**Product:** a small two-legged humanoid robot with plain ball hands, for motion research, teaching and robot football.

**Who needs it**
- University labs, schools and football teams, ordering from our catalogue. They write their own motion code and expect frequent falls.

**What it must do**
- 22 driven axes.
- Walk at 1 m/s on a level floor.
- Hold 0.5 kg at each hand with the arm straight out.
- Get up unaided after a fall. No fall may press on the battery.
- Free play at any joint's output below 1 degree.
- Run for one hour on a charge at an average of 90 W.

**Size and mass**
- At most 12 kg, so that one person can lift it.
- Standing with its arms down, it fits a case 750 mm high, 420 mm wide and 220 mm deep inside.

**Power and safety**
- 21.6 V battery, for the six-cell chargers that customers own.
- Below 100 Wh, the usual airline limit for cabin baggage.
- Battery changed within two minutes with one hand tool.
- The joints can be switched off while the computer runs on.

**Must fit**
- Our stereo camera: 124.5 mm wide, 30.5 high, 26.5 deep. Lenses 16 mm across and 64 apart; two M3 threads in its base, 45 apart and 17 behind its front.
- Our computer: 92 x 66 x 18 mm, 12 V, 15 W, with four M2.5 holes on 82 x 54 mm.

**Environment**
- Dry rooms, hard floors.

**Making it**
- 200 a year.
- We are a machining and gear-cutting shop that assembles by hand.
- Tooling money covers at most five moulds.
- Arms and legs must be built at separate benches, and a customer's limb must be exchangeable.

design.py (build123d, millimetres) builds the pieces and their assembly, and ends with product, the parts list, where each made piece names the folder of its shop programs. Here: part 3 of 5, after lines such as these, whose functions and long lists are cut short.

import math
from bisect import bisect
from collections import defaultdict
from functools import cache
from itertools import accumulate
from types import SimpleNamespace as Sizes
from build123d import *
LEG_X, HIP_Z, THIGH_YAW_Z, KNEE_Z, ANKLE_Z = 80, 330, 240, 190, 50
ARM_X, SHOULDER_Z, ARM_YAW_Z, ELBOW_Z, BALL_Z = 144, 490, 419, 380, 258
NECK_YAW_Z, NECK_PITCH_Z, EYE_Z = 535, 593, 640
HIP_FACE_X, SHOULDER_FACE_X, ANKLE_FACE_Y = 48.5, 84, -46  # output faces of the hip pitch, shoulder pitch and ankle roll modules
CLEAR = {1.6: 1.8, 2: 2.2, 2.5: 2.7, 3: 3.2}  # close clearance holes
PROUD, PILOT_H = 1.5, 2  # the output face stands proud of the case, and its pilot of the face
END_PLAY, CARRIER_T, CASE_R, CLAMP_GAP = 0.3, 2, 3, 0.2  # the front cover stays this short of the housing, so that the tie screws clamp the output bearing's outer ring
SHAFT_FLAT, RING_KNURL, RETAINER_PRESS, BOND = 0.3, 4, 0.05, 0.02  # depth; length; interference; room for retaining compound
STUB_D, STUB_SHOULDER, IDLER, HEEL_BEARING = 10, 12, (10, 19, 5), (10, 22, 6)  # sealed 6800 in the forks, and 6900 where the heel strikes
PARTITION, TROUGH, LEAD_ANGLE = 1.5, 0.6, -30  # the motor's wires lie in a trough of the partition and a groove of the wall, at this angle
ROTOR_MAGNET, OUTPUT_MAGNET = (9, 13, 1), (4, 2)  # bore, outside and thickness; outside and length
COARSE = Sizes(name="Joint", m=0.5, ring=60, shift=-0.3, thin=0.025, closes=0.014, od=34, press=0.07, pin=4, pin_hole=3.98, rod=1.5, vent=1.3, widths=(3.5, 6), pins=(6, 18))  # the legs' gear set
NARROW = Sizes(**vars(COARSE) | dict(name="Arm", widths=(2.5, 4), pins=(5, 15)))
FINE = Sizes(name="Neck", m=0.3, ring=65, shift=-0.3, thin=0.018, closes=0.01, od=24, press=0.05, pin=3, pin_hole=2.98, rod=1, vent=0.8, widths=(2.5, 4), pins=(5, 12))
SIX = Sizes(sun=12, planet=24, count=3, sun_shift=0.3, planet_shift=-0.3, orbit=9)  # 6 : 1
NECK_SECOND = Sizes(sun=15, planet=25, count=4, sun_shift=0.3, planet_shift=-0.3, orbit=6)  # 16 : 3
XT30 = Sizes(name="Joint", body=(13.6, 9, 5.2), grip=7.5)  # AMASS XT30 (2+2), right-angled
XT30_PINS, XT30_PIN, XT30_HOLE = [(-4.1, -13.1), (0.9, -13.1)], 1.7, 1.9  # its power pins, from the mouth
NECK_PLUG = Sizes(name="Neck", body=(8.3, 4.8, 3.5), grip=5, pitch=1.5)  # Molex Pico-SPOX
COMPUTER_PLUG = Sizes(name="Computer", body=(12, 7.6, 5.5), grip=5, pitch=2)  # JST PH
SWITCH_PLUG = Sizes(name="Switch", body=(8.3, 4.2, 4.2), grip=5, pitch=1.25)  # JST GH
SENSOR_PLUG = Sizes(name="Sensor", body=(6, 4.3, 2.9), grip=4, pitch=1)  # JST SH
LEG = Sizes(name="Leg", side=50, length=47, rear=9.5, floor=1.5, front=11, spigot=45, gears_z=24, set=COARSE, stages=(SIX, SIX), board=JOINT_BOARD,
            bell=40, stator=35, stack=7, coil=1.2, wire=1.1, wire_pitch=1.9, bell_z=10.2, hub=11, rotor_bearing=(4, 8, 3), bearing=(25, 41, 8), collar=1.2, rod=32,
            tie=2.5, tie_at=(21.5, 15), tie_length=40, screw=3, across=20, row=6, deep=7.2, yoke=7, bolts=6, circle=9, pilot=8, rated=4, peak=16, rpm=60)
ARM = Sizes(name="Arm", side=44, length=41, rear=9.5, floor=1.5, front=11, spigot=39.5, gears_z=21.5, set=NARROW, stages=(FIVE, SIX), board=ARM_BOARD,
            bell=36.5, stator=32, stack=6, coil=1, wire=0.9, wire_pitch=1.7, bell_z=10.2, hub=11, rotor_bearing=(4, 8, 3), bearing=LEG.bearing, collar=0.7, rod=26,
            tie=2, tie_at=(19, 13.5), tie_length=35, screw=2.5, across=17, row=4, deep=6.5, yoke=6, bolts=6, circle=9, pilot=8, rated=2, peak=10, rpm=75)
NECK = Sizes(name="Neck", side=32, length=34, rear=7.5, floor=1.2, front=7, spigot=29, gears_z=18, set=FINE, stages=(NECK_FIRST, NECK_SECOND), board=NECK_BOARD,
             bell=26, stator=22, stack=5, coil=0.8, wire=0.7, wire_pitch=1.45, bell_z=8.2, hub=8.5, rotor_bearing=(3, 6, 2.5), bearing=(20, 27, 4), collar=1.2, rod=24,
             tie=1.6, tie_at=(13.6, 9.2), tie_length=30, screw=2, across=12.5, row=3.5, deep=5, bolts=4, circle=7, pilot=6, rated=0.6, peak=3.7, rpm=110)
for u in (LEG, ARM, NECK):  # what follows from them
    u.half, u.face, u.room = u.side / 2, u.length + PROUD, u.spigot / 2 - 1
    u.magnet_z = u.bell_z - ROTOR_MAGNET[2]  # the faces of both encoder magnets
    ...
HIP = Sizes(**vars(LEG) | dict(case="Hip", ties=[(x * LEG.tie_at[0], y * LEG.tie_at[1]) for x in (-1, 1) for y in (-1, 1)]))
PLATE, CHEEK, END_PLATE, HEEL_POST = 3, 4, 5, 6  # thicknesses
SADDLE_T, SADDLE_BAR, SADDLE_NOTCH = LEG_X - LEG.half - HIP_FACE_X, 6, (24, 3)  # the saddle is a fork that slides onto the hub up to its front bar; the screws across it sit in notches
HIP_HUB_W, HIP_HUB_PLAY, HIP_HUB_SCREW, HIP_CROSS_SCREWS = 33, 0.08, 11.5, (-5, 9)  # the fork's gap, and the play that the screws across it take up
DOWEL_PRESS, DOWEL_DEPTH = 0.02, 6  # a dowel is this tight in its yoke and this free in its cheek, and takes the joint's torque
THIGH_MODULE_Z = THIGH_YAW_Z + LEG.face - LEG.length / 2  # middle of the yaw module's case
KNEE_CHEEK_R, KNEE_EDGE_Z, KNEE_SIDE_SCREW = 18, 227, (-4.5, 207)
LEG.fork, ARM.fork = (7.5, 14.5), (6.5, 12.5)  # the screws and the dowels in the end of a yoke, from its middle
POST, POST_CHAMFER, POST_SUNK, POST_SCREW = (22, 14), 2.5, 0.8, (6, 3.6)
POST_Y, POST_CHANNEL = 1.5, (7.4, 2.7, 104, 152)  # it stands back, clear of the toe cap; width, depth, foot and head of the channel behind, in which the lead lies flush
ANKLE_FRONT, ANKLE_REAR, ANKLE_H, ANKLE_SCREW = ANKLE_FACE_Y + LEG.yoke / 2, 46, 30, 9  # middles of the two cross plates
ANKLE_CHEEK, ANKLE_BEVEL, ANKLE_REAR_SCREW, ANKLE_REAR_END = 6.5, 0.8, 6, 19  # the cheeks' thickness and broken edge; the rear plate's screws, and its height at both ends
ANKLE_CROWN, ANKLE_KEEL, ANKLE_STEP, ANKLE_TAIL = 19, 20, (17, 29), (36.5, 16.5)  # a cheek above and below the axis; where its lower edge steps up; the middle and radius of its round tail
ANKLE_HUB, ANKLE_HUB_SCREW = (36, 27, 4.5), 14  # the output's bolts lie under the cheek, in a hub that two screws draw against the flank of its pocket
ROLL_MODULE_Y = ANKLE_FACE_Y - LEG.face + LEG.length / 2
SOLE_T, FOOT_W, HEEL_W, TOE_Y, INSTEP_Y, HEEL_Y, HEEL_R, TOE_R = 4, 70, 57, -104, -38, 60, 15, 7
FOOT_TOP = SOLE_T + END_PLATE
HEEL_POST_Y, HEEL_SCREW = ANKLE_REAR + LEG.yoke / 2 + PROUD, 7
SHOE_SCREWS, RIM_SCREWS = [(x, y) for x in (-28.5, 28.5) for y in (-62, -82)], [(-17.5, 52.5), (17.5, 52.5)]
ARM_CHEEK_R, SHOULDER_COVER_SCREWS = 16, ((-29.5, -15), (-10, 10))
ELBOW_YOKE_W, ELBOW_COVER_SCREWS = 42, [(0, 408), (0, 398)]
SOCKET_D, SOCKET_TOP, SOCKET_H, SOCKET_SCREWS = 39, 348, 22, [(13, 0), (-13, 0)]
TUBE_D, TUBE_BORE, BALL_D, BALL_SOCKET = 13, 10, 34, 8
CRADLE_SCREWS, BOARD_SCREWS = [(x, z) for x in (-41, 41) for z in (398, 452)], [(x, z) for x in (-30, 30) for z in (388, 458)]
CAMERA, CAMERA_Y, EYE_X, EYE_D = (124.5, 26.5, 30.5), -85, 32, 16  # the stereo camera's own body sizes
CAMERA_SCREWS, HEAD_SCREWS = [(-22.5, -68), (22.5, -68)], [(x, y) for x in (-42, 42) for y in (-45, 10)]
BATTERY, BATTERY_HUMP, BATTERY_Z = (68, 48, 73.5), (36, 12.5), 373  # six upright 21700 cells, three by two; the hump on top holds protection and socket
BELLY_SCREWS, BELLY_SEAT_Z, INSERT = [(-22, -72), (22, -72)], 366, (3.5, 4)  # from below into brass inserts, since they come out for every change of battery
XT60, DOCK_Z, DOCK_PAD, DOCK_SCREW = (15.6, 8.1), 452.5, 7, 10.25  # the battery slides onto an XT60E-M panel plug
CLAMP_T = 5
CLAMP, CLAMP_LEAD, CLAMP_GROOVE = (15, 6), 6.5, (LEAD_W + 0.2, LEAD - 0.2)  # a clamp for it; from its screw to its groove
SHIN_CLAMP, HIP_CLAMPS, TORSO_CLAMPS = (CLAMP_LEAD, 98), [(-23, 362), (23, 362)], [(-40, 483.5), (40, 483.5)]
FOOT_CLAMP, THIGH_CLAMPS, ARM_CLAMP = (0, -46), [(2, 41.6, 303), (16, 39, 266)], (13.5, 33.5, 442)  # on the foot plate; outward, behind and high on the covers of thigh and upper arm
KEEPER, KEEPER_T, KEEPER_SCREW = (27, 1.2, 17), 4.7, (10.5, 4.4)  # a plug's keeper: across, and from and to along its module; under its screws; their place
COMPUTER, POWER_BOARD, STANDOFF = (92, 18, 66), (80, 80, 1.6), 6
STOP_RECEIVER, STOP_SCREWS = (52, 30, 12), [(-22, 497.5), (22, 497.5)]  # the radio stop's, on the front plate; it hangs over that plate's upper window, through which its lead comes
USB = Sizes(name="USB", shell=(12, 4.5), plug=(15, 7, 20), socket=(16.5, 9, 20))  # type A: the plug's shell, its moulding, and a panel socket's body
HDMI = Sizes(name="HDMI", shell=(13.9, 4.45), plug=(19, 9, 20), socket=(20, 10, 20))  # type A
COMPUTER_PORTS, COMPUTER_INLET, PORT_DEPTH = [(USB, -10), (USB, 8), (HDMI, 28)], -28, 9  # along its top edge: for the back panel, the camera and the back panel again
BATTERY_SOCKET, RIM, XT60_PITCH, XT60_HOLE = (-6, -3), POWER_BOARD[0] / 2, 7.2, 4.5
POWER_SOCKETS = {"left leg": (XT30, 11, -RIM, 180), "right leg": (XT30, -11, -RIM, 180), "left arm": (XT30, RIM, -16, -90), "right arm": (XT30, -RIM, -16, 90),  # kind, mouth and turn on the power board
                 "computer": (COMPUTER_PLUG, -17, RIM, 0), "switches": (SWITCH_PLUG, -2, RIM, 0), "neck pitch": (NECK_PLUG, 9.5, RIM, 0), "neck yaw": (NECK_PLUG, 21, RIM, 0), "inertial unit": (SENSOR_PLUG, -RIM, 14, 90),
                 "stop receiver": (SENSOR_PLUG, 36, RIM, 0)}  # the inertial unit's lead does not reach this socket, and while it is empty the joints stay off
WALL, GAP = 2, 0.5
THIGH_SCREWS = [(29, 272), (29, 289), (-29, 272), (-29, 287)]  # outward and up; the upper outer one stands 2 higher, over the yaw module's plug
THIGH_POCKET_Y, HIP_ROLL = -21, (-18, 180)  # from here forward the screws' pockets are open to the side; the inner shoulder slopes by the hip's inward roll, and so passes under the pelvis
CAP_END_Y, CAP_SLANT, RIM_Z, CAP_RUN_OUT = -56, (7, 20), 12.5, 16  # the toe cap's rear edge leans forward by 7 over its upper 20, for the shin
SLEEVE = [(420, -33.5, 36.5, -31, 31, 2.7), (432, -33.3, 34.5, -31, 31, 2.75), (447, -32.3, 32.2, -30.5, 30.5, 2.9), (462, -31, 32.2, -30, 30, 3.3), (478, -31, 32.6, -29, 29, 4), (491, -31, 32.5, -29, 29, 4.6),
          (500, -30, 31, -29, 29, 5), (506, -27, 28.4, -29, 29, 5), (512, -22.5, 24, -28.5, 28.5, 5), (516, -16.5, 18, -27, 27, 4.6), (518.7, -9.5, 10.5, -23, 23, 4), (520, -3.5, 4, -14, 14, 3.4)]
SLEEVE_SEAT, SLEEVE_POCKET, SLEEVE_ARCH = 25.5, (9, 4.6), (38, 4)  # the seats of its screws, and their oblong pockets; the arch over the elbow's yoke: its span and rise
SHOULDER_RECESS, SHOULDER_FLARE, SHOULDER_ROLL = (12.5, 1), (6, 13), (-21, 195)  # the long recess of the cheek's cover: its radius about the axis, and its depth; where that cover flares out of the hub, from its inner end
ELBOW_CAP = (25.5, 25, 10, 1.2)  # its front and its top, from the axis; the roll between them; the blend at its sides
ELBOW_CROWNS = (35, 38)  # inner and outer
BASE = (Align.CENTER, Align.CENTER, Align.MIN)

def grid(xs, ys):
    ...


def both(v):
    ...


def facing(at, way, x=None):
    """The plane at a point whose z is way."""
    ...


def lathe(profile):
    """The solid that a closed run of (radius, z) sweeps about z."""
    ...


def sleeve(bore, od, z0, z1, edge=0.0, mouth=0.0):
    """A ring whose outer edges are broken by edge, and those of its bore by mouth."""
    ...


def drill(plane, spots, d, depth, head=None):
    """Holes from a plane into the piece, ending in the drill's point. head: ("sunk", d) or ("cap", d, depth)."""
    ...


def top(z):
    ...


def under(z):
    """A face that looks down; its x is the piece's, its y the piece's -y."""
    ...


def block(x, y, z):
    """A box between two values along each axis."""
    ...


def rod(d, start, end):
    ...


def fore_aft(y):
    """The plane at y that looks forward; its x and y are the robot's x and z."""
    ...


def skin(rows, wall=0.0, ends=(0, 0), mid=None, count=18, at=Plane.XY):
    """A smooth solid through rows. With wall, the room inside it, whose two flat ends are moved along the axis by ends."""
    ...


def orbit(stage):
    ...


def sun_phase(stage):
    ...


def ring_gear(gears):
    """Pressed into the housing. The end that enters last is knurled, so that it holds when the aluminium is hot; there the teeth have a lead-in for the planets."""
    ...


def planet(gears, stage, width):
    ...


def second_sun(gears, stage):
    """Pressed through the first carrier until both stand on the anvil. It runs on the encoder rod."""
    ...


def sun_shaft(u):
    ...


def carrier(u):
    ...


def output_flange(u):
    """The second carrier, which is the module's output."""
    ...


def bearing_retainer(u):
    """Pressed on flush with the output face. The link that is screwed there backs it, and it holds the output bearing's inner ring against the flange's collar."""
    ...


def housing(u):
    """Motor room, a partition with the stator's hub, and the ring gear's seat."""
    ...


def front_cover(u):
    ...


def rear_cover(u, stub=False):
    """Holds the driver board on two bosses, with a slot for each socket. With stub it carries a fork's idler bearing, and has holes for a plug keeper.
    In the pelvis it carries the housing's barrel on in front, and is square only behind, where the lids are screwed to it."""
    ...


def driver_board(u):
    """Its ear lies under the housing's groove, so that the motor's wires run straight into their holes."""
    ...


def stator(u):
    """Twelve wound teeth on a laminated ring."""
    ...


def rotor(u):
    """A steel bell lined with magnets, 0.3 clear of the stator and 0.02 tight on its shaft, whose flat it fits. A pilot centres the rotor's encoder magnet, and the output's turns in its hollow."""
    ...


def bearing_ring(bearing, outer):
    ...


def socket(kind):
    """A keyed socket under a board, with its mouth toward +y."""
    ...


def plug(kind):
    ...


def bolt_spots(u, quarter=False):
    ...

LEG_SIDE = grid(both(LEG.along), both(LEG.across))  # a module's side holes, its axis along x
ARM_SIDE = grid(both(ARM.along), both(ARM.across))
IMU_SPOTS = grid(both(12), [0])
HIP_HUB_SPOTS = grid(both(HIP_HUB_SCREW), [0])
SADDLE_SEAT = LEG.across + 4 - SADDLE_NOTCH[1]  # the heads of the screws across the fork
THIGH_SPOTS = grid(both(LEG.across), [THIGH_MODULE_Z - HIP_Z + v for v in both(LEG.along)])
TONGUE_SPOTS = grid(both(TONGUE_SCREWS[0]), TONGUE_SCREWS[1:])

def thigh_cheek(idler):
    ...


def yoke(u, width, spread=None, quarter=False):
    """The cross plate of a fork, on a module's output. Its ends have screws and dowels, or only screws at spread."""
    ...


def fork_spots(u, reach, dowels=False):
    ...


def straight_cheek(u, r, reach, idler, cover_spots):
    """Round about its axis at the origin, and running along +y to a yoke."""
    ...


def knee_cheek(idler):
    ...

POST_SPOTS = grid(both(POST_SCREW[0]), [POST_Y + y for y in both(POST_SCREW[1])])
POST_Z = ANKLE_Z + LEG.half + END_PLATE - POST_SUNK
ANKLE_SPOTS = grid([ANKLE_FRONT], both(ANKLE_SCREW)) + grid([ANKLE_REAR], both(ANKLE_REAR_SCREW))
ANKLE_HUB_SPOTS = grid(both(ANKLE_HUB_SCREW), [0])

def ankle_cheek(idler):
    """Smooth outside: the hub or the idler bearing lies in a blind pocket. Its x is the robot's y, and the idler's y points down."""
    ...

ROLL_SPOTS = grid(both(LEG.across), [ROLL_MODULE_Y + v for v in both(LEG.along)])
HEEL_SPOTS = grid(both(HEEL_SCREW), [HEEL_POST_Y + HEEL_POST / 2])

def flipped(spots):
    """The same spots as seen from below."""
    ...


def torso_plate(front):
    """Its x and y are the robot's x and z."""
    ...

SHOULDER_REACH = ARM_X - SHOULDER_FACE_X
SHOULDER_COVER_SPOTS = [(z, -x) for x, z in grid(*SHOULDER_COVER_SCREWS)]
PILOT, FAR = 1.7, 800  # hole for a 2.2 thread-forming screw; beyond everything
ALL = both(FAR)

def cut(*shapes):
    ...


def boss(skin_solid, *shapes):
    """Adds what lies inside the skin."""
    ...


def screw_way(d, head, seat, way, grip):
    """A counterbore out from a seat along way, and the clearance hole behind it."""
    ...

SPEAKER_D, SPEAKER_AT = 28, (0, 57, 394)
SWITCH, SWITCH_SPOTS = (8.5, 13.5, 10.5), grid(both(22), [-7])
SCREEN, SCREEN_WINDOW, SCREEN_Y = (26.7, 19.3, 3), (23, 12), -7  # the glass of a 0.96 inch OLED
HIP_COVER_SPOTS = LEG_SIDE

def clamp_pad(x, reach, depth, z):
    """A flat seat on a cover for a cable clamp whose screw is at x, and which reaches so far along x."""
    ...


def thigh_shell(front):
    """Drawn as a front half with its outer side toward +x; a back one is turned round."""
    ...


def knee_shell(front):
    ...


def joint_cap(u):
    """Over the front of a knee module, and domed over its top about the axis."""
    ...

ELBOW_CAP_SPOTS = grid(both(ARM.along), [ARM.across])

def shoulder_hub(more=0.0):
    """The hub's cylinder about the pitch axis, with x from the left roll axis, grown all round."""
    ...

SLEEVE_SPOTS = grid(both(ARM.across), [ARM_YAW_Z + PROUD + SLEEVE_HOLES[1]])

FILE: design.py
def make_upper_arm_cover():
    """The left upper arm's sleeve and its hood over the roll module, in one piece that is slid down over both modules."""
    outer, clear, z, (long, wide) = skin(SLEEVE, count=26), ARM.half + 0.3, SLEEVE_SPOTS[0][1], SLEEVE_POCKET
    with BuildPart() as cover:
        add(outer)
        room = skin(SLEEVE[:7], WALL, (-1, 0), count=16) - [block(ALL, (k * (ARM.half - 2), k * FAR), (0, z + 4)) for k in both(1)]
        cut(room & block((-16, FAR), ALL, (0, SHOULDER_Z - 35)), room & block((0, FAR), both(ARM.half - 4), (0, SHOULDER_Z + 8)))
        with BuildSketch(Plane.XZ):  # the roll module
            with Locations((-10, SHOULDER_Z)):
                RectangleRounded(2 * clear + 20, 2 * clear, CASE_R)
        extrude(amount=FAR, both=True, mode=Mode.SUBTRACT)
        cut(block(both(clear + PLATE), both(ARM.length / 2 + 0.2), (0, SHOULDER_Z - 12)), block(both(clear), both(ARM.half + 0.1), (0, SHOULDER_Z)))
        for k in both(1):  # the shoulder's cheeks sweep over all this
            with BuildSketch(fore_aft(k * (ARM.half - GAP))):
                Polygon((-45, 446), (-20, 457), (10, 459), (22, 458.5), (45, 451), (45, 530), (-45, 530), align=None)
            extrude(amount=-k * 30, mode=Mode.SUBTRACT)
        cut(block((-FAR, -19), ALL, (457, FAR)), Pos(0, 0, SHOULDER_Z) * Rot(0, SHOULDER_ROLL[0], 0) * shoulder_hub(0.4))  # a hollow for the hub, toward the torso
        with BuildSketch(fore_aft(-SLEEVE_SEAT)):
            with BuildLine():
                (span, rise), low = SLEEVE_ARCH, SLEEVE[0][0]
                arc = SagittaArc((-span / 2, low), (span / 2, low), rise)
                Line(arc @ 1, arc @ 0)
            make_face()
        extrude(amount=10, mode=Mode.SUBTRACT)
        for k in both(1):
            with BuildSketch(facing((0, k * SLEEVE_SEAT, z), (0, k, 0), (1, 0, 0))):
                with Locations(*grid(both(ARM.across - (long - wide) / 2), [0])):
                    SlotOverall(long, wide)
            extrude(amount=10, mode=Mode.SUBTRACT)
        cut(*(rod(2.4, (x, -FAR, z), (x, FAR, z)) for x, z in SLEEVE_SPOTS))
        x, y, z = ARM_CLAMP  # behind, the seats of the leads' clamps, a notch at the yaw module's plug, and ways for the roll module's stub and pilot
        add([clamp_pad(s * x, -s * CLAMP[0], (y - 7, y), z) for s in both(1)])
        cut(*(rod(PILOT, (s * x, y, z), (s * x, y - 6, z)) for s in both(1)), block(both(11), (ARM.half, FAR), (z + 10, SHOULDER_Z - ARM.half)))
        cut(block(both(STUB_D / 2 + 0.4), (-ARM.half - PILOT_H - 0.4, ARM.half + IDLER[2] + 0.4), (0, SHOULDER_Z)))
    return cover.part

def elbow_cover(crown):
    """Over the +x cheek of the elbow's fork."""
    inner, cheek = ARM.half + GAP, ARM.half + CHEEK
    rows = [(356, -crown + 6, crown - 6, -18, 18, 3), (361, -crown + 3, crown - 3, -27, 27, 2.9), (372, -crown, crown, -32, 32, 2.7), (395, -crown, crown, -32, 32, 2.7), (ARM_YAW_Z + 0.4, -crown + 1.5, crown - 1.5, -31, 31, 2.7)]
    outer = skin(rows, count=14)
    with BuildPart() as cover:
        add((outer - skin(rows, WALL - 0.2, (WALL, 1), count=14)) & block((inner, FAR), ALL, ALL))
        boss(outer, *(rod(7.5, (cheek, y, z), (45, y, z)) for y, z in ELBOW_COVER_SCREWS), *(block((inner, inner + 1.6), (s * (ARM_CHEEK_R + 0.3), s * FAR), (0, ARM_YAW_Z)) for s in both(1)))
        for y, z in ELBOW_COVER_SCREWS:
            screw_way(2, 4.3, (cheek + 4, y, z), (1, 0, 0), 4)
    return cover.part


TUBE_TOP = SOCKET_TOP - 2


def make_forearm_socket():
    r, low = SOCKET_D / 2, SOCKET_TOP - SOCKET_H
    with BuildPart() as cup:
        add(lathe([(TUBE_BORE / 2, SOCKET_TOP), (r, SOCKET_TOP), (r, low + 6), (r - 6, low), (TUBE_D / 2 + 0.6, low), (TUBE_D / 2 + 0.2, low + 0.4), (TUBE_D / 2 + 0.2, TUBE_TOP), (TUBE_BORE / 2, TUBE_TOP)]))
        drill(top(SOCKET_TOP), SOCKET_SCREWS, PILOT, 8)
    return cup.part


def make_ball_hand():
    with BuildPart() as ball:
        Sphere(BALL_D / 2)
        cut(rod(TUBE_D + 0.1, (0, 0, -BALL_SOCKET), (0, 0, BALL_D)), rod(3, (0, 0, 0), (0, BALL_D, 0)))  # the tube's bore, and a vent for the glue
    return ball.part


# ---------------------------------------------------------------- the power board, and the bought units

def make_power_board():
    w, h, t = POWER_BOARD
    with BuildPart() as pcb:
        with BuildSketch():
            RectangleRounded(w, h, 3)
            with Locations(*about(BOARD_SCREWS)):
                Circle(CLEAR[2.5] / 2, mode=Mode.SUBTRACT)
            with Locations(BATTERY_SOCKET), Locations(*grid(both(XT60_PITCH / 2), [0])):
                Circle(XT60_HOLE / 2, mode=Mode.SUBTRACT)
            with Locations(*(Location((x, y), turn) for kind, x, y, turn in POWER_SOCKETS.values() if kind is XT30)), Locations(*XT30_PINS):
                Circle(XT30_HOLE / 2, mode=Mode.SUBTRACT)
        extrude(amount=t)
    return pcb.part


def middle(spots):
    return [sum(v) / len(spots) for v in zip(*spots)]


def about(spots):
    """The spots as seen from their middle."""
    x0, y0 = middle(spots)
    return [(x - x0, y - y0) for x, y in spots]


def port_shell(port, play=0.0):
    """A plug's shell, from the mouth of its socket inward."""
    return block(both(port.shell[0] / 2 + play), both(port.shell[1] / 2 + play), (-PORT_DEPTH - play, 0))


def computer_port(x):
    return facing((-x, COMPUTER[2] / 2, 5.1), (0, 1, 0), (1, 0, 0)).location


def port_plug(port):
    with BuildPart() as part:
        Box(*port.plug, align=BASE)
        add(port_shell(port))
    return part.part


def port_socket(port):
    """A USB or HDMI extension's socket. It goes into the panel from outside, and its flange takes the push of a plug."""
    w, h, depth = port.socket
    with BuildPart() as part:
        add([block(both(w / 2), both(h / 2), (-depth, 0)), block(both(w / 2 + 1), both(h / 2 + 1), (0, 1))])
        cut(Pos(0, 0, 1) * port_shell(port, 0.1))
    return part.part


def make_computer():
    """A processor module on its carrier, under a finned sink with a fan."""
    w, t, h = COMPUTER
    with BuildPart() as unit:
        with BuildSketch():
            RectangleRounded(w, h, 3)
            with Locations(*about(CRADLE_SCREWS)):
                Circle(CLEAR[2.5] / 2, mode=Mode.SUBTRACT)
        extrude(amount=1.6)
        add([block(both(30), (-26, 18), (1.6, 7)), *(block((x - 0.6, x + 0.6), (-26, 18), (7, t)) for x in (-29.4, -25, -20.6, 20.6, 25, 29.4))])
        add(block(both(17), (-21, 13), (7, t)) - sleeve(14, 31, 9, t).moved(Pos(0, -4)))
        for x in (COMPUTER_INLET, *(x for _, x in COMPUTER_PORTS)):  # it is seen from behind
            add(block((-x - 7.7, 7.7 - x), (h / 2 - 12, h / 2), (1.6, 8.6)))
        cut(*(computer_port(x) * port_shell(port, 0.1) for port, x in COMPUTER_PORTS))
    return unit.part


def make_battery():
    (w, d, h), (hump_w, hump_h), strap = BATTERY, BATTERY_HUMP, (14, 40, 18)  # the loop of its pull strap: wide, high and out
    with BuildPart() as pack:
        with BuildSketch(Plane.XZ):
            RectangleRounded(w, h, 2, align=(Align.CENTER, Align.MIN))
            RectangleRounded(hump_w, h + hump_h, 2, align=(Align.CENTER, Align.MIN))
        extrude(amount=d)
        with BuildSketch(Plane.YZ):
            with Locations((-d, 0.6 * h)):
                RectangleRounded(2 * strap[2], strap[1], 14)
                RectangleRounded(2 * strap[2] - 2, strap[1] - 2, 13, mode=Mode.SUBTRACT)
        extrude(amount=strap[0] / 2, both=True)
        cut(Pos(0, 0, DOCK_Z - BATTERY_Z) * block(both(XT60[0] / 2 + 0.2), (0, -8), both(XT60[1] / 2 + 0.2)))  # XT60 socket
    return pack.part


def xt60(z0, z1):
    """The keyed body of an XT60."""
    with BuildPart() as body:
        with BuildSketch(top(z0)) as keyed:
            Rectangle(*XT60)
            chamfer(keyed.vertices().group_by(Axis.X)[0], 2.5)
        extrude(amount=z1 - z0)
    return body.part


XT60_H, XT60_PIN = 16, 3.5


def make_battery_socket():
    with BuildPart() as part:
        add(xt60(0, XT60_H))
        drill(top(XT60_H), grid(both(XT60_PITCH / 2), [0]), XT60_PIN, 7)
    return part.part


def make_battery_plug():
    with BuildPart() as part:
        add([xt60(0, 8), *(rod(XT60_PIN, (x, 0, -6), (x, 0, 0)) for x in both(XT60_PITCH / 2))])
    return part.part


def make_battery_dock():
    with BuildPart() as part:
        with BuildSketch():
            RectangleRounded(27, 12, 3)
            with Locations(*grid(both(DOCK_SCREW), [0])):
                Circle(1.3, mode=Mode.SUBTRACT)
        extrude(amount=2)
        add(xt60(-DOCK_PAD - 7.5, 6))
    return part.part


def make_inertial_unit():
    with BuildPart() as unit:
        with BuildSketch():
            RectangleRounded(30, 17, 2)
            with Locations(*IMU_SPOTS):
                Circle(CLEAR[2.5] / 2, mode=Mode.SUBTRACT)
        extrude(amount=3)
        Box(17, 17, 9, align=BASE)
    return unit.part


def make_stop_receiver():
    """The radio stop's receiver, which hangs from two lugs at its upper edge."""
    (w, h, t), edge = STOP_RECEIVER, 3
    with BuildPart() as unit:
        with BuildSketch():
            with Locations((0, edge - h / 2)):
                RectangleRounded(w, h, 2)
            with Locations(*about(STOP_SCREWS)):
                Circle(CLEAR[2.5] / 2, mode=Mode.SUBTRACT)
        extrude(amount=3)
        add(block(both(17), (edge - h, edge), (0, t)))
    return unit.part


def make_stereo_camera():
    w, d, h = CAMERA
    with BuildPart() as unit:
        with BuildSketch(fore_aft(CAMERA_Y)):
            with Locations((0, EYE_Z)):
                RectangleRounded(w, h, 9)
        extrude(amount=-d)
        drill(under(EYE_Z - h / 2), flipped(CAMERA_SCREWS), 3, 6)
        cut(block(both(4.5), (CAMERA_Y + d - 6, CAMERA_Y + d), (EYE_Z - 2, EYE_Z + 2)))  # USB-C socket
    return unit.part


def make_camera_lens():
    with BuildPart() as lens:
        add(lathe([(0, 0), (EYE_D / 2, 0), (EYE_D / 2, 4.3), (EYE_D / 2 - 0.7, 5), (0, 5)]))
    return lens.part


def make_rocker_switch():
    w, length, depth = SWITCH
    with BuildPart() as switch:
        add([block(both(w / 2 + 1), both(length / 2 + 0.75), (0, 1.5)), block(both(w / 2 - 0.15), both(length / 2 - 0.15), (-depth, 0))])
        with BuildSketch(Plane.YZ):  # snap wedges, and the rocker
            for s in both(1):
                Polygon(*[(s * (length / 2 - 0.2), -WALL), (s * (length / 2 + 0.55), -WALL - 0.1), (s * (length / 2 - 0.2), -7)][::-s], align=None)
            Polygon((-5.4, 1.5), (5.4, 1.5), (5, 3.6), (0, 1.9), align=None)
        extrude(amount=2.5, both=True)
        add([block(both(1.4), (y - 0.4, y + 0.4), (-depth - 5, -depth)) for y in (0, 5)])
    return switch.part


def make_status_screen():
    with BuildPart() as screen:
        Box(*SCREEN, align=(Align.CENTER, Align.CENTER, Align.MAX))
    return screen.part


def make_port_socket():
    return port_socket(USB)


def make_hdmi_socket():
    return port_socket(HDMI)


def make_usb_plug():
    return port_plug(USB)


def make_hdmi_plug():
    return port_plug(HDMI)


def make_speaker():
    r = SPEAKER_D / 2
    with BuildPart() as speaker:
        add(lathe([(0, -5), (r / 2, -5), (r / 2, -3), (r, -2), (r, 0), (r - 2, 0), (3, -1.5), (0, -1)]))
    return speaker.part


def dowel(d, length):
    """A hardened pin to ISO 8734, which stands on the end that goes in first."""
    lead = {2.5: 0.4, 3: 0.5}[d]
    with BuildPart() as pin:
        with Locations((0, 0, lead)):
            Cylinder(d / 2, length - lead, align=BASE)
        fillet(pin.edges().sort_by(Axis.Z)[-1], 0.08 * d)  # the end that is struck
        Cone(d / 2 - lead * math.tan(math.radians(15)), d / 2, lead, align=BASE)
    return pin.part


# ---------------------------------------------------------------- the pieces that share a shape in several sizes

def make_leg_housing():
    return housing(LEG)


def make_leg_front_cover():
    return front_cover(LEG)


def make_leg_rear_cover():
    return rear_cover(LEG)


def make_leg_idler_cover():
    return rear_cover(LEG, stub=True)


def make_hip_housing():
    return housing(HIP)


def make_hip_front_cover():
    return front_cover(HIP)


def make_hip_rear_cover():
    return rear_cover(HIP)


def make_leg_output_flange():
    return output_flange(LEG)


def make_leg_bearing_retainer():
    return bearing_retainer(LEG)


def make_leg_sun_shaft():
    return sun_shaft(LEG)


def make_leg_carrier():
    return carrier(LEG)


def make_leg_first_planet_gear():
    return planet(LEG.set, LEG.stages[0], LEG.set.widths[0])


def make_arm_housing():
    return housing(ARM)


def make_arm_front_cover():
    return front_cover(ARM)


def make_arm_rear_cover():
    return rear_cover(ARM)


def make_arm_idler_cover():
    return rear_cover(ARM, stub=True)


def make_arm_output_flange():
    return output_flange(ARM)


def make_arm_sun_shaft():
    return sun_shaft(ARM)


def make_arm_carrier():
    return carrier(ARM)


def make_arm_first_planet_gear():
    return planet(ARM.set, ARM.stages[0], ARM.set.widths[0])


def make_neck_housing():
    return housing(NECK)


def make_neck_front_cover():
    return front_cover(NECK)


def make_neck_rear_cover():
    return rear_cover(NECK)


def make_neck_output_flange():
    return output_flange(NECK)


def make_neck_bearing_retainer():
    return bearing_retainer(NECK)


def make_neck_sun_shaft():
    return sun_shaft(NECK)


def make_neck_carrier():
    return carrier(NECK)


def make_neck_first_planet_gear():
    return planet(NECK.set, NECK.stages[0], NECK.set.widths[0])


def make_joint_ring_gear():
    return ring_gear(COARSE)


def make_joint_second_sun_gear():
    return second_sun(COARSE, SIX)


def make_joint_second_planet_gear():
    return planet(COARSE, SIX, COARSE.widths[1])


def make_arm_ring_gear():
    return ring_gear(NARROW)


def make_arm_second_sun_gear():
    return second_sun(NARROW, SIX)


def make_arm_second_planet_gear():
    return planet(NARROW, SIX, NARROW.widths[1])


def make_neck_ring_gear():
    return ring_gear(FINE)


def make_neck_second_sun_gear():
    return second_sun(FINE, NECK_SECOND)


def make_neck_second_planet_gear():
    return planet(FINE, NECK_SECOND, FINE.widths[1])


def make_joint_driver_board():
    return driver_board(LEG)


def make_arm_driver_board():
    return driver_board(ARM)


def make_neck_driver_board():
    return driver_board(NECK)


def make_thigh_output_cheek():
    return thigh_cheek(idler=False)


def make_knee_output_cheek():
    return knee_cheek(idler=False)


def make_ankle_output_cheek():
    return ankle_cheek(idler=False)


def make_shoulder_output_cheek():
    return straight_cheek(ARM, ARM_CHEEK_R, SHOULDER_REACH, False, SHOULDER_COVER_SPOTS)


def make_elbow_output_cheek():
    return straight_cheek(ARM, ARM_CHEEK_R, ARM_YAW_Z - ELBOW_Z, False, [(y, z - ELBOW_Z) for y, z in ELBOW_COVER_SCREWS])


def make_thigh_idler_cheek():
    return thigh_cheek(idler=True)


def make_knee_idler_cheek():
    return knee_cheek(idler=True)


def make_ankle_idler_cheek():
    return ankle_cheek(idler=True)


def make_shoulder_idler_cheek():
    return straight_cheek(ARM, ARM_CHEEK_R, SHOULDER_REACH, True, SHOULDER_COVER_SPOTS)


def make_elbow_idler_cheek():
    return straight_cheek(ARM, ARM_CHEEK_R, ARM_YAW_Z - ELBOW_Z, True, [(y, z - ELBOW_Z) for y, z in ELBOW_COVER_SCREWS])


def make_torso_front_plate():
    return torso_plate(front=True)


def make_torso_rear_plate():
    return torso_plate(front=False)


def make_knee_yoke():
    return yoke(LEG, 2 * KNEE_CHEEK_R, quarter=True)


def make_ankle_front_plate():
    return yoke(LEG, ANKLE_H, ANKLE_SCREW, quarter=True)


def make_shoulder_yoke():
    return yoke(ARM, 2 * ARM_CHEEK_R)


def make_elbow_yoke():
    return yoke(ARM, ELBOW_YOKE_W)


def make_thigh_front_cover():
    return thigh_shell(front=True)


def make_knee_front_cover():
    return knee_shell(front=True)


def make_thigh_rear_cover():
    return thigh_shell(front=False)


def make_mirrored_thigh_front_cover():
    return mirror(make_thigh_front_cover(), Plane.YZ)


def make_mirrored_thigh_rear_cover():
    return mirror(make_thigh_rear_cover(), Plane.YZ)


def make_knee_rear_cover():
    return knee_shell(front=False)


def make_knee_cap():
    return joint_cap(LEG)


def make_elbow_inner_cover():
    return elbow_cover(ELBOW_CROWNS[0])


def make_mirrored_upper_arm_cover():
    return mirror(make_upper_arm_cover(), Plane.YZ)


def make_elbow_outer_cover():
    return elbow_cover(ELBOW_CROWNS[1])


def make_leg_motor_stator():
    return stator(LEG)


def make_leg_motor_rotor():
    return rotor(LEG)


def make_leg_encoder_rod():
    return sleeve(0, LEG.set.rod, 0, LEG.rod)


def make_arm_motor_stator():
    return stator(ARM)


def make_arm_motor_rotor():
    return rotor(ARM)


def make_arm_encoder_rod():
    return sleeve(0, ARM.set.rod, 0, ARM.rod)


def make_neck_motor_stator():
    return stator(NECK)


def make_neck_motor_rotor():
    return rotor(NECK)


def make_neck_encoder_rod():
    return sleeve(0, NECK.set.rod, 0, NECK.rod)


def make_leg_output_bearing_outer_ring():
    return bearing_ring(LEG.bearing, outer=True)


def make_leg_output_bearing_inner_ring():
    return bearing_ring(LEG.bearing, outer=False)


def make_crossed_roller_bearing_outer_ring():
    return bearing_ring(LEG.bearing, outer=True)


def make_crossed_roller_bearing_inner_ring():
    return bearing_ring(LEG.bearing, outer=False)


def make_neck_output_bearing_outer_ring():
    return bearing_ring(NECK.bearing, outer=True)


def make_neck_output_bearing_inner_ring():
    return bearing_ring(NECK.bearing, outer=False)


def make_idler_bearing_outer_ring():
    return bearing_ring(IDLER, outer=True)


def make_idler_bearing_inner_ring():
    return bearing_ring(IDLER, outer=False)


def make_heel_bearing_outer_ring():
    return bearing_ring(HEEL_BEARING, outer=True)


def make_heel_bearing_inner_ring():
    return bearing_ring(HEEL_BEARING, outer=False)


def make_joint_rotor_bearing_outer_ring():
    return bearing_ring(LEG.rotor_bearing, outer=True)


def make_joint_rotor_bearing_inner_ring():
    return bearing_ring(LEG.rotor_bearing, outer=False)


def make_neck_rotor_bearing_outer_ring():
    return bearing_ring(NECK.rotor_bearing, outer=True)


def make_neck_rotor_bearing_inner_ring():
    return bearing_ring(NECK.rotor_bearing, outer=False)


def make_joint_first_planet_pin():
    return sleeve(0, COARSE.pin, 0, COARSE.pins[0])


def make_joint_second_planet_pin():
    return sleeve(0, COARSE.pin, 0, COARSE.pins[1])


def make_arm_first_planet_pin():
    return sleeve(0, NARROW.pin, 0, NARROW.pins[0])


def make_arm_second_planet_pin():
    return sleeve(0, NARROW.pin, 0, NARROW.pins[1])


def make_neck_first_planet_pin():
    return sleeve(0, FINE.pin, 0, FINE.pins[0])


def make_neck_second_planet_pin():
    return dowel(FINE.pin, FINE.pins[1])


def make_rotor_encoder_magnet():
    return sleeve(*ROTOR_MAGNET[:2], 0, ROTOR_MAGNET[2])


def make_output_encoder_magnet():
    return sleeve(COARSE.rod + BOND, OUTPUT_MAGNET[0], 0, OUTPUT_MAGNET[1])


def make_neck_output_encoder_magnet():
    return sleeve(FINE.rod + BOND, OUTPUT_MAGNET[0], 0, OUTPUT_MAGNET[1])


def make_joint_socket():
    return socket(XT30)


def make_neck_socket():
    return socket(NECK_PLUG)


def make_computer_socket():
    return socket(COMPUTER_PLUG)


def make_switch_socket():
    return socket(SWITCH_PLUG)


def make_sensor_socket():
    return socket(SENSOR_PLUG)


def make_joint_plug():
    return plug(XT30)


def make_joint_branch_plug():
    return plug(XT30)


def make_joint_end_plug():
    return plug(XT30)


def make_neck_plug():
    return plug(NECK_PLUG)


def make_computer_plug():
    return plug(COMPUTER_PLUG)


def make_switch_plug():
    return plug(SWITCH_PLUG)


def make_sensor_plug():
    return plug(SENSOR_PLUG)


def make_threaded_insert():
    return sleeve(2.5, INSERT[0], -INSERT[1], 0)


def make_forearm_tube():
    return sleeve(TUBE_BORE, TUBE_D, BALL_Z - BALL_SOCKET, TUBE_TOP)


def make_spacer_sleeve():
    return sleeve(CLEAR[2.5], 5, 0, STANDOFF)


def make_knee_dowel():
    return dowel(LEG.screw, DOWEL_DEPTH + CHEEK)


def make_arm_dowel():
    return dowel(ARM.screw, DOWEL_DEPTH + CHEEK)


# ---------------------------------------------------------------- where every copy stands, and how it gets there

PLACES, BODIES = defaultdict(list), defaultdict(list, {"torso": []})
JOINS, JOINTS, COUPLES, DRIVES, MOTOR_LEADS = [], [], [], [], []
SCREW_NAME = {"cap": "Cap screw M{}x{} thread lock", "sunk": "Countersunk screw M{}x{} thread lock", "pan": "Pan head screw M{}x{} thread lock",
              "patched": "Cap screw M{}x{} nylon patch", "tapping": "Plastite screw {}x{}"}  # a patch, where a liquid would craze PC-ABS or the screw often comes out
SCREWS, WIRING = {}, defaultdict(list)


def put(piece, body, at=Location()):
    """Places one more copy of a piece on a body, and gives its name."""
    PLACES[piece].append(at)
    BODIES[body].append(name := f"{piece}-{len(PLACES[piece])}")
    return name


def xyz(v):
    return [round(c, 4) for c in v]


def step(copies, way, travel=80):
    return {"put": [copies] if isinstance(copies, str) else list(copies), "from": xyz(Vector(way)), "travel": travel}


def group(name, steps, way, travel=80):
    """Built aside, then put in as one."""
    return [{"group": name, "steps": steps}, step("@" + name, way, travel)]


def fasten(body, kind, d, length, plane, spots):
    """Screws whose heads bear on a plane, driven against its z."""
    SCREWS[piece := SCREW_NAME[kind].format(d, length)] = (kind, d, length)
    return step([put(piece, body, plane.location * Pos(*spot)) for spot in spots], plane.z_dir, length + 6)


def hinge(name, on, moves, at, axis, limits=None):
    JOINTS.append({"name": name, "type": "hinge", "on": on, "moves": moves, "at": xyz(at), "axis": xyz(axis), **({"range": list(limits)} if limits else {})})


def cable(d, leaves, arrives, *stations):
    """A lead through (body, x, y, z) stations, with the way that it leaves the first and arrives at the last."""
    points = [Vector(*station[1:]) for station in stations]
    ways = [Vector(leaves), *((b - a).normalized() + (c - b).normalized() for a, b, c in zip(points, points[1:], points[2:])), Vector(arrives)]
    return {"d": d, "finish": "black rubber", "through": [[station[0], xyz(p), xyz(way.normalized())] for station, p, way in zip(stations, points, ways)]}


def plug_in(piece, body, at, into):
    JOINS.append([lead := put(piece, body, at), into, "press"])  # held by its sprung contacts, and pulled by hand
    return step(lead, Plane(at).y_dir, 9)


def module(u, name, parent, child, axis, limits, at, case_on_child=False, stub=False, rollers=False, plugs=(), later=(), kept=(), spare=(), lead="plug"):
    """One driven axis with all that its module holds. at: the plane of the rear face; lead: the kind of its plugs. Gives the steps that build it.
    plugs, later and kept are the ways that its used sockets look: plugged at once; plugged when the limb is wired, by the steps in WIRING; and likewise, under a keeper. A spare one is blanked."""
    case, out = (child, parent) if case_on_child else (parent, child)
    here, z, gears, board = at.location, at.z_dir, u.set, u.board
    up = lambda height, x=0, y=0, turn=0: here * Pos(x, y, height) * Rot(0, 0, turn)
    shared, stout = ("Neck", "Neck") if u is NECK else ("Joint", "Leg")  # the arms have the legs' bearings
    back = Plane(at.origin, x_dir=at.y_dir, z_dir=z) if u is HIP else at
    spinner, cage = f"{name} rotor", f"{name} carrier"
    hinge(name, parent, child, at.origin + z * u.face, axis, limits)
    hinge(spinner, case, spinner, at.origin, z)
    hinge(cage, case, cage, at.origin, z)

    shell = put(f"{u.case} housing", case, back.location)
    races = [[put(f"{shared} rotor bearing outer ring", case, up(h)), put(f"{shared} rotor bearing inner ring", spinner, up(h))] for h in (u.seat_z, u.gears_z - u.rotor_bearing[2])]
    sun = put(f"{u.name} sun shaft", spinner, up(0, turn=sun_phase(u.stages[0])))
    coils, bell = put(f"{u.name} motor stator", case, here), put(f"{u.name} motor rotor", spinner, up(0, turn=sun_phase(u.stages[0])))
    track = put("Rotor encoder magnet", spinner, up(u.magnet_z))
    ring = put(f"{gears.name} ring gear", case, up(u.gears_z))
    disc = put(f"{u.name} carrier", cage, up(u.carrier_z))
    sun2 = put(f"{gears.name} second sun gear", cage, up(u.carrier_z, turn=sun_phase(u.stages[1])))
    flange = put(f"{u.name} output flange", out, here)
    main = "Crossed roller bearing" if rollers else f"{stout} output bearing"
    outer, inner = put(f"{main} outer ring", case, up(u.bearing_z)), put(f"{main} inner ring", out, up(u.bearing_z))
    retainer = put(f"{stout} bearing retainer", out, up(u.retainer_z))
    rod, magnet = (put(piece, out, up(u.magnet_z)) for piece in (f"{u.name} encoder rod", "Neck output encoder magnet" if u is NECK else "Output encoder magnet"))

    # The sun drives its planets round in the fixed ring, and they carry the next sun or the output. The gears are packed with grease.
    wheels, pins, sense = [], [], round(Vector(axis).dot(z)) * (-1 if case_on_child else 1)
    for k, (stage, body, drive, way, follower, centre, height, pin_z, piece) in enumerate((
            (u.stages[0], cage, cage, 1, spinner, sun, u.first_z, u.carrier_z + CARRIER_T - gears.pins[0], f"{u.name} first planet gear"),
            (u.stages[1], out, name, sense, cage, sun2, u.second_z, u.face - gears.pins[1], f"{gears.name} second planet gear"))):
        wheels.append([])
        pins.append([put(f"{gears.name} {('first', 'second')[k]} planet pin", body, up(pin_z, x, y)) for x, y in orbit(stage)])
        for n, (x, y) in enumerate(orbit(stage)):
            rider = f"{name} planet {k + 1}.{n + 1}"
            wheels[k].append(put(piece, rider, up(height, x, y, n * 360 / stage.count * (1 - gears.ring / stage.planet))))
            hinge(rider, body, rider, up(height, x, y).position, z)
            COUPLES.append({"follows": rider, "drive": drive, "ratio": -way * gears.ring / stage.planet, "between": [wheels[k][n], ring], "planet": True})
        COUPLES.append({"follows": follower, "drive": drive, "ratio": way * (1 + gears.ring / stage.sun), "between": [centre, wheels[k][0]], "planet": True})

    front = put(f"{u.case} front cover", case, back.location)
    rear = put(f"{u.case} {'idler' if stub else 'rear'} cover", case, back.location)
    pcb = put(board.name, case, back.offset(board.z).location)
    sockets = [put(f"{board.plug.name} socket", case, back.offset(board.z).location * Rot(0, 0, t) * Pos(0, board.mouth)) for t in (0, 180)]
    plugged = []
    for turn, into in zip((0, 180), sockets):
        edge = Plane(back.location * Rot(0, 0, turn))
        among = lambda ways: any(edge.y_dir.dot(way) > 0.5 for way in ways)
        if among([*plugs, *later, *kept]):
            (plugged if among(plugs) else WIRING[name]).append(plug_in(f"{board.plug.name} {lead}", case, edge.location * Pos(0, board.mouth, board.z), into))
        if among(spare):
            plugged.append(plug_in(f"{board.plug.name} blank plug", case, edge.location * Pos(0, board.mouth, board.z), into))
        if among(kept):
            heads = facing(edge.from_local_coords((0, u.half + KEEPER_T, KEEPER_SCREW[1])), edge.y_dir, edge.x_dir)
            WIRING[name] += [fit(f"{u.name} plug keeper", case, edge, edge.y_dir, 15), fasten(case, "cap", 2, 8, heads, grid(both(KEEPER_SCREW[0]), [0]))]

    JOINS.extend([*([o, shell, "glue"] for o, _ in races), *([i, sun, "glue"] for _, i in races), [coils, shell, "glue"], [bell, sun, "press"], [track, bell, "glue"], [ring, shell, "press"],
                  [sun2, disc, "press"], *([p, disc, "press"] for p in pins[0]), *([p, flange, "press"] for p in pins[1]), [inner, flange, "press"], [retainer, flange, "press"],
                  [rod, flange, "glue"], [magnet, rod, "glue"], *([s, pcb, "solder"] for s in sockets)])
    outward, over, bend = back.x_dir.rotate(Axis((0, 0, 0), z), LEAD_ANGLE), u.wall_z + TROUGH - u.wire / 2 - 0.05, 3.1 * u.wire
    way = lambda r, height: [case, xyz(at.origin + outward * r + z * height), xyz(outward if height == over else -z)]
    MOTOR_LEADS.append({"d": u.wire, "finish": "black rubber",  # five PTFE wires side by side
                        "through": [way(u.stator / 2 - 1.5, over), way(u.wire_r - bend, over), way(u.wire_r, over - bend), way(u.wire_r, board.z + board.t)]})
    DRIVES.append({"joint": name, "by": [coils, bell], "rated": u.rated, "peak": u.peak, "speed": 6 * u.rpm, "brake": False})
    # The encoder rod is bonded into the bare, degreased flange, and cures there. The gear train is stacked over it in the open, and enters the ring as one. The rod's tip is cleaned, and takes its magnet last.
    # The front rotor bearing is bonded on the shaft in the open, and the rear one slid on behind. The rotor is pressed on until the ram meets the shaft's end, with the sun on the anvil.
    train = [step(flange, z), step(pins[1], z), step([outer, inner], z), step(retainer, z), step(rod, -z), step(wheels[1], -z),
             *group(f"{name} first carrier", [step(disc, z), step(sun2, z), step(pins[0], z)], -z), step(wheels[0], -z)]
    steps = [step(shell, z), step(ring, z), *group(f"{name} shaft with bearing", [step(sun, z), step(races[1], -z)], z), step(races[0], -z), step(coils, -z), step(bell, -z), step(track, -z),
             *group(f"{name} gear train", train, z), step(front, z), step(magnet, -z),
             *group(f"{name} back", [step(rear, z), *group(f"{name} driver", [step(pcb, z), step(sockets, -z)], z),
                                     fasten(case, board.head, board.screw, board.screw_length, back.offset(board.z + board.t), grid(both(board.screw_x), [0]))], -z),
             fasten(case, "cap", u.tie, u.tie_length, back.offset(u.length - u.tie - 0.2), u.ties), *plugged]
    return steps


X, Y, Z = Vector(1, 0, 0), Vector(0, 1, 0), Vector(0, 0, 1)


def fit(piece, body, plane, way=None, travel=60):
    """One piece on a plane; it comes along that plane's z unless way says otherwise."""
    return step(put(piece, body, plane.location if isinstance(plane, Plane) else plane), plane.z_dir if way is None else way, travel)


def on_output(u, body, plane, t, quarter=False):
    """The screws through a plate of thickness t into a module's output."""
    return fasten(body, "sunk", u.screw, 2 * math.floor((t + 2 * u.screw) / 2) if u is not ARM else t + 4, plane.offset(t), bolt_spots(u, quarter))


def with_idler(piece, body, stub, plane, kind="Idler"):
    """A plate with its idler bearing pressed in; the inner ring slides onto the stub with a retaining compound that lets go again."""
    plate = put(piece, body, plane.location)
    rings = [put(f"{kind} bearing outer ring", body, plane.location), put(f"{kind} bearing inner ring", stub[0], plane.location)]
    JOINS.extend([[rings[0], plate, "press"], [rings[1], stub[1], "glue"]])
    return group(plate + " with bearing", [step(plate, plane.z_dir), step(rings, -plane.z_dir)], plane.z_dir, 30)


def clamp(body, plane, cord=False, on_cover=False):
    """A cable clamp; its lead passes on the side of the plane's x."""
    return [fit("Cord clamp" if cord else "Cable clamp", body, plane, travel=20), fasten(body, *(("tapping", 2.2, 9.5) if on_cover else ("cap", 2, 8)), plane.offset(CLAMP_T), [(0, 0)])]


def with_dowels(u, piece, body, plane):
    """A yoke with its four dowels pressed in."""
    plate, steps = put(piece, body, plane.location), []
    for s in both(1):
        end = Plane(plane.location * facing((s * u.half, 0, u.yoke / 2), (s, 0, 0), (0, 1, 0)).location)
        dowels = [put("Knee dowel" if u is LEG else "Arm dowel", body, end.location * Pos(x, 0, -DOWEL_DEPTH)) for x in both(u.fork[1])]
        JOINS.extend([dowel, plate, "press"] for dowel in dowels)
        steps.append(step(dowels, end.z_dir, 15))
    return group(plate + " with dowels", [step(plate, plane.z_dir), *steps], plane.z_dir, 60)


def last(piece):
    return f"{piece}-{len(PLACES[piece])}"


def centred(u, at, way, x):
    """The rear face of a module whose case has its middle at a point."""
    return facing(Vector(at) - way * (u.length / 2), way, x)

def foot(side, x):
    body, frame, here = f"{side} foot", f"{side} ankle", Pos(x, 0, 0)
    below, face = Plane((x, 0, SOLE_T), X, -Z), facing((x, ANKLE_FACE_Y, ANKLE_Z), Y, X)
    steps = [fit("Foot plate", body, here * Pos(0, 0, SOLE_T), Z), *clamp(body, Plane((x + FOOT_CLAMP[0], FOOT_CLAMP[1], FOOT_TOP), Y, Z)), fit("Foot riser", body, here * Pos(0, ROLL_MODULE_Y, FOOT_TOP), Z),
             *group(f"{side} ankle roll module", module(LEG, f"{side} ankle roll", frame, body, Y, (-45, 45), centred(LEG, (x, ROLL_MODULE_Y, ANKLE_Z), Y, Z), case_on_child=True, plugs=[-X], lead="end plug"), Z),
             fasten(body, "sunk", 3, 25, below, flipped(ROLL_SPOTS)), fit("Ankle front plate", frame, face, travel=30), on_output(LEG, frame, face, LEG.yoke, True),
             fit("Heel post", body, facing((x, HEEL_POST_Y, ANKLE_Z), Y, -X), Z), fasten(body, "sunk", 3, 12, below, flipped(HEEL_SPOTS)),
             fit("Shoe", body, here, Z, 90), fasten(body, "tapping", 2.2, 9.5, below.offset(-2.2), flipped(SHOE_SCREWS)), fasten(body, "sunk", 2.5, 8, Plane((x, 0, RIM_Z)), RIM_SCREWS),
             *with_idler("Ankle rear plate", frame, (body, last("Heel post")), facing((x, HEEL_POST_Y - PROUD, ANKLE_Z), -Y, X), "Heel"), fit("Sole", body, here, -Z)]
    JOINS.append([last("Sole"), last("Foot plate"), "glue"])
    return steps


KNEE_RANGE = (-117, 143)


def shin(side, x):
    body = f"{side} shin"
    upper, lower = Plane((x, 0, KNEE_Z - LEG.half), -X, -Z), Plane((x, 0, ANKLE_Z + LEG.half), X, Z)
    steps = [fit("Shin post", body, Plane((x, POST_Y, POST_Z)))]
    for plane in (upper, lower):
        steps += [fit("Shin plate", body, plane, -plane.z_dir), fasten(body, "sunk", 3, 12, Plane(plane.origin, plane.x_dir, -plane.z_dir), flipped(POST_SPOTS))]
    steps += [*group(f"{side} knee module", module(LEG, f"{side} knee", f"{side} knee fork", body, X, KNEE_RANGE, centred(LEG, (x, 0, KNEE_Z), X, Z), case_on_child=True, stub=True, kept=[Y], lead="branch plug"), Z),
              fasten(body, "sunk", 3, 10, upper.offset(END_PLATE), LEG_SIDE), fit("Knee cap", body, Pos(x, 0, KNEE_Z), Z),
              fasten(body, "sunk", 3, 6, Plane((x, 0, KNEE_Z + LEG.half + WALL)), grid(both(LEG.along), [-LEG.across]))]
    knee_stub = last("Leg idler cover")
    steps += [*group(f"{side} ankle pitch module", module(LEG, f"{side} ankle pitch", body, f"{side} ankle", X, (-56, 53), centred(LEG, (x, 0, ANKLE_Z), X, Z), stub=True, later=[Y], kept=[-Y]), -Z),
              fasten(body, "sunk", 3, 10, lower.offset(END_PLATE), LEG_SIDE)]
    return steps, (body, knee_stub), (body, last("Leg idler cover"))


def from_behind(wiring):
    """The steps of a plug under the torso, and of its keeper: the plug comes from behind, and is pushed down."""
    plug, *keeper = wiring
    return [{"put": plug["put"], "path": [[0, 0, 12], [0, 80, 0]]}, *keeper]


def hip(side, s):
    """The roll module on the pitch output. Gives the steps, and the module's stub."""
    x, body = s * LEG_X, f"{side} hip"
    saddle, hub, middle_x = facing((x - s * LEG.half, 0, HIP_Z), -s * X, Y), facing((s * HIP_FACE_X, 0, HIP_Z), s * X, Y), s * (HIP_FACE_X + SADDLE_T / 2)
    aside = [*group(f"{side} hip roll module", module(LEG, f"{side} hip roll", body, f"{side} thigh", -s * Y, HIP_ROLL, centred(LEG, (x, 0, HIP_Z), -Y, X), stub=True, kept=[Z], lead="branch plug"), Z),
             fit("Hip saddle", body, saddle), fasten(body, "cap", 3, 8, saddle.offset(SADDLE_T - 3.3), LEG_SIDE)]
    steps = [fit("Hip hub", body, hub), on_output(LEG, body, hub, SADDLE_T), *group(f"{side} hip roll module with saddle", aside, -Y),
             fasten(body, "cap", 2.5, 10, facing((middle_x, 2.7 - LEG.length / 2, HIP_Z), -Y, Z), HIP_HUB_SPOTS),
             *(fasten(body, "cap", 3, 10, facing((middle_x, 0, HIP_Z + k * SADDLE_SEAT), k * Z, Y), grid(HIP_CROSS_SCREWS, [0])) for k in both(1))]
    return steps, (body, last("Leg idler cover"))


def leg(side, s, stub):
    x, thigh, fork, frame = s * LEG_X, f"{side} thigh", f"{side} knee fork", f"{side} ankle"
    front, back = facing((x, -LEG.half, HIP_Z), -Y, X), facing((x, LEG.half, HIP_Z), Y, -X)
    steps = [fit("Thigh output cheek", thigh, front),
             *group(f"{side} thigh yaw module", module(LEG, f"{side} thigh yaw", thigh, fork, Z, (-165, 165), centred(LEG, (x, 0, THIGH_MODULE_Z), -Z, Y), rollers=True, later=[s * X], lead="branch plug"), -Z),
             fasten(thigh, "sunk", 3, 8, front.offset(CHEEK), THIGH_SPOTS)]

    face, yoke_spots = Plane((x, 0, THIGH_YAW_Z), X, -Z), fork_spots(LEG, THIGH_YAW_Z - KNEE_Z)
    out, idle = (facing((x + k * LEG.half, 0, KNEE_Z), k * X, k * Y) for k in (1, -1))
    lower, knee_stub, ankle_stub = shin(side, x)
    steps += [*with_dowels(LEG, "Knee yoke", fork, face), on_output(LEG, fork, face, LEG.yoke, True), fit("Knee output cheek", fork, out), fasten(fork, "sunk", 3, 10, out.offset(CHEEK), yoke_spots),
              *group(f"{side} lower leg", lower, -X), on_output(LEG, fork, out, CHEEK, True), *with_idler("Knee idler cheek", fork, knee_stub, idle), fasten(fork, "sunk", 3, 10, idle.offset(CHEEK), yoke_spots)]

    out, idle = (facing((x + k * LEG.half, 0, ANKLE_Z), k * X, Y) for k in (1, -1))
    built, joined = group(f"{side} foot and ankle", foot(side, x), -X)  # the ankle's lead comes with the foot, and is plugged before that is joined
    steps += [fit("Ankle hub", frame, out), on_output(LEG, frame, out, ANKLE_HUB[2], True), fit("Ankle output cheek", frame, out),
              fasten(frame, "cap", 2.5, 12, facing((x + LEG.half + ANKLE_HUB[2] / 2, 0, ANKLE_Z - ANKLE_KEEL), -Z, Y), ANKLE_HUB_SPOTS), built, *WIRING[f"{side} thigh yaw"], *WIRING[f"{side} knee"], *WIRING[f"{side} ankle pitch"],
              *clamp(f"{side} shin", facing((x + SHIN_CLAMP[0], POST_Y + POST[1] / 2, SHIN_CLAMP[1]), Y, -X)), joined,
              fasten(frame, "sunk", 3, 12, out.offset(ANKLE_CHEEK), ANKLE_SPOTS), *with_idler("Ankle idler cheek", frame, ankle_stub, idle), fasten(frame, "sunk", 3, 12, idle.offset(ANKLE_CHEEK), ANKLE_SPOTS)]

    turned, flat = lambda k: Pos(x, 0, 0) * Rot(0, 0, 90 + 90 * k), lambda k, y: facing((x, k * y, 0), k * Y, -k * X)  # k: -1 in front, 1 behind
    for k, pieces in ((1, ["Knee rear cover", "Mirrored knee rear cover"]), (-1, ["Knee front cover"])):
        steps += [*(fit(piece, fork, turned(k), k * Y) for piece in pieces), fasten(fork, "cap", 2, 8, flat(k, KNEE_CHEEK_R + 4), grid(both(LEG.half + CHEEK / 2), [KNEE_EDGE_Z]))]
    steps += [fasten(fork, "cap", 2, 8, facing((x + k * (LEG.half + CHEEK + 4), 0, 0), k * X, k * Y), grid(both(KNEE_SIDE_SCREW[0]), KNEE_SIDE_SCREW[1:])) for k in both(1)]

    # The leg comes to its hip with its harness, whose upper plugs go in then
    steps = [*group(f"{side} leg", steps, -Y, 160), on_output(LEG, thigh, front, CHEEK), *with_idler("Thigh idler cheek", thigh, stub, back), fasten(thigh, "sunk", 3, 8, back.offset(CHEEK), THIGH_SPOTS),
             *from_behind(WIRING[f"{side} hip roll"]), *WIRING[f"{side} hip pitch"], *WIRING[f"{side} leg"], *clamp("torso", facing((s * HIP_CLAMPS[1][0], LEG.half + PLATE, HIP_CLAMPS[1][1]), Y, -s * X)),
             fit(f"{side.title()} hip cover", stub[0], Pos(x, 0, HIP_Z), s * X), fasten(stub[0], "cap", 3, 8, facing((x + s * (LEG.half + 3), 0, HIP_Z), s * X, s * Y), HIP_COVER_SPOTS)]
    for half, k in (("rear", 1), ("front", -1)):
        steps += [fit(f"Thigh {half} cover" if k == -s else f"Mirrored thigh {half} cover", thigh, turned(k), k * Y), fasten(thigh, "cap", 2, 8, flat(k, LEG.half + CHEEK + 4), [(u, HIP_Z + v) for u, v in TONGUE_SPOTS])]
    return [*steps, fasten(thigh, "tapping", 2.2, 9.5, flat(-1, 3.1), [(s * u, z) for u, z in THIGH_SCREWS]),
            *(move for u, y, z in THIGH_CLAMPS for move in clamp(thigh, facing((x + s * u, y, z), Y, s * X), on_cover=True))]


def forearm(side, x):
    body, here = f"{side} forearm", Pos(x, 0, 0)
    plate = Plane((x, 0, ELBOW_Z - ARM.half), X, -Z)
    steps = [fit("Forearm plate", body, plate), fit("Forearm socket", body, here, -Z), fasten(body, "tapping", 2.2, 9.5, Plane((x, 0, ELBOW_Z - ARM.half - 6.5)), SOCKET_SCREWS),
             *group(f"{side} elbow module", module(ARM, f"{side} elbow", f"{side} elbow fork", body, X, (-110, 110), centred(ARM, (x, 0, ELBOW_Z), X, Z), case_on_child=True, stub=True, kept=[Y], lead="end plug"), Z),
             fasten(body, "sunk", 2.5, 10, plate.offset(END_PLATE), ARM_SIDE), fit("Elbow cap", body, Pos(x, 0, ELBOW_Z), Z),
             fasten(body, "sunk", 2.5, 8, Plane((x, 0, ELBOW_Z + ELBOW_CAP[1])), ELBOW_CAP_SPOTS), fit("Forearm tube", body, here, -Z), fit("Ball hand", body, Pos(x, 0, BALL_Z) * Rot(0, 0, 0 if x > 0 else 180), -Z)]
    JOINS.extend([[last("Forearm tube"), last("Forearm socket"), "glue"], [last("Ball hand"), last("Forearm tube"), "glue"]])
    return steps
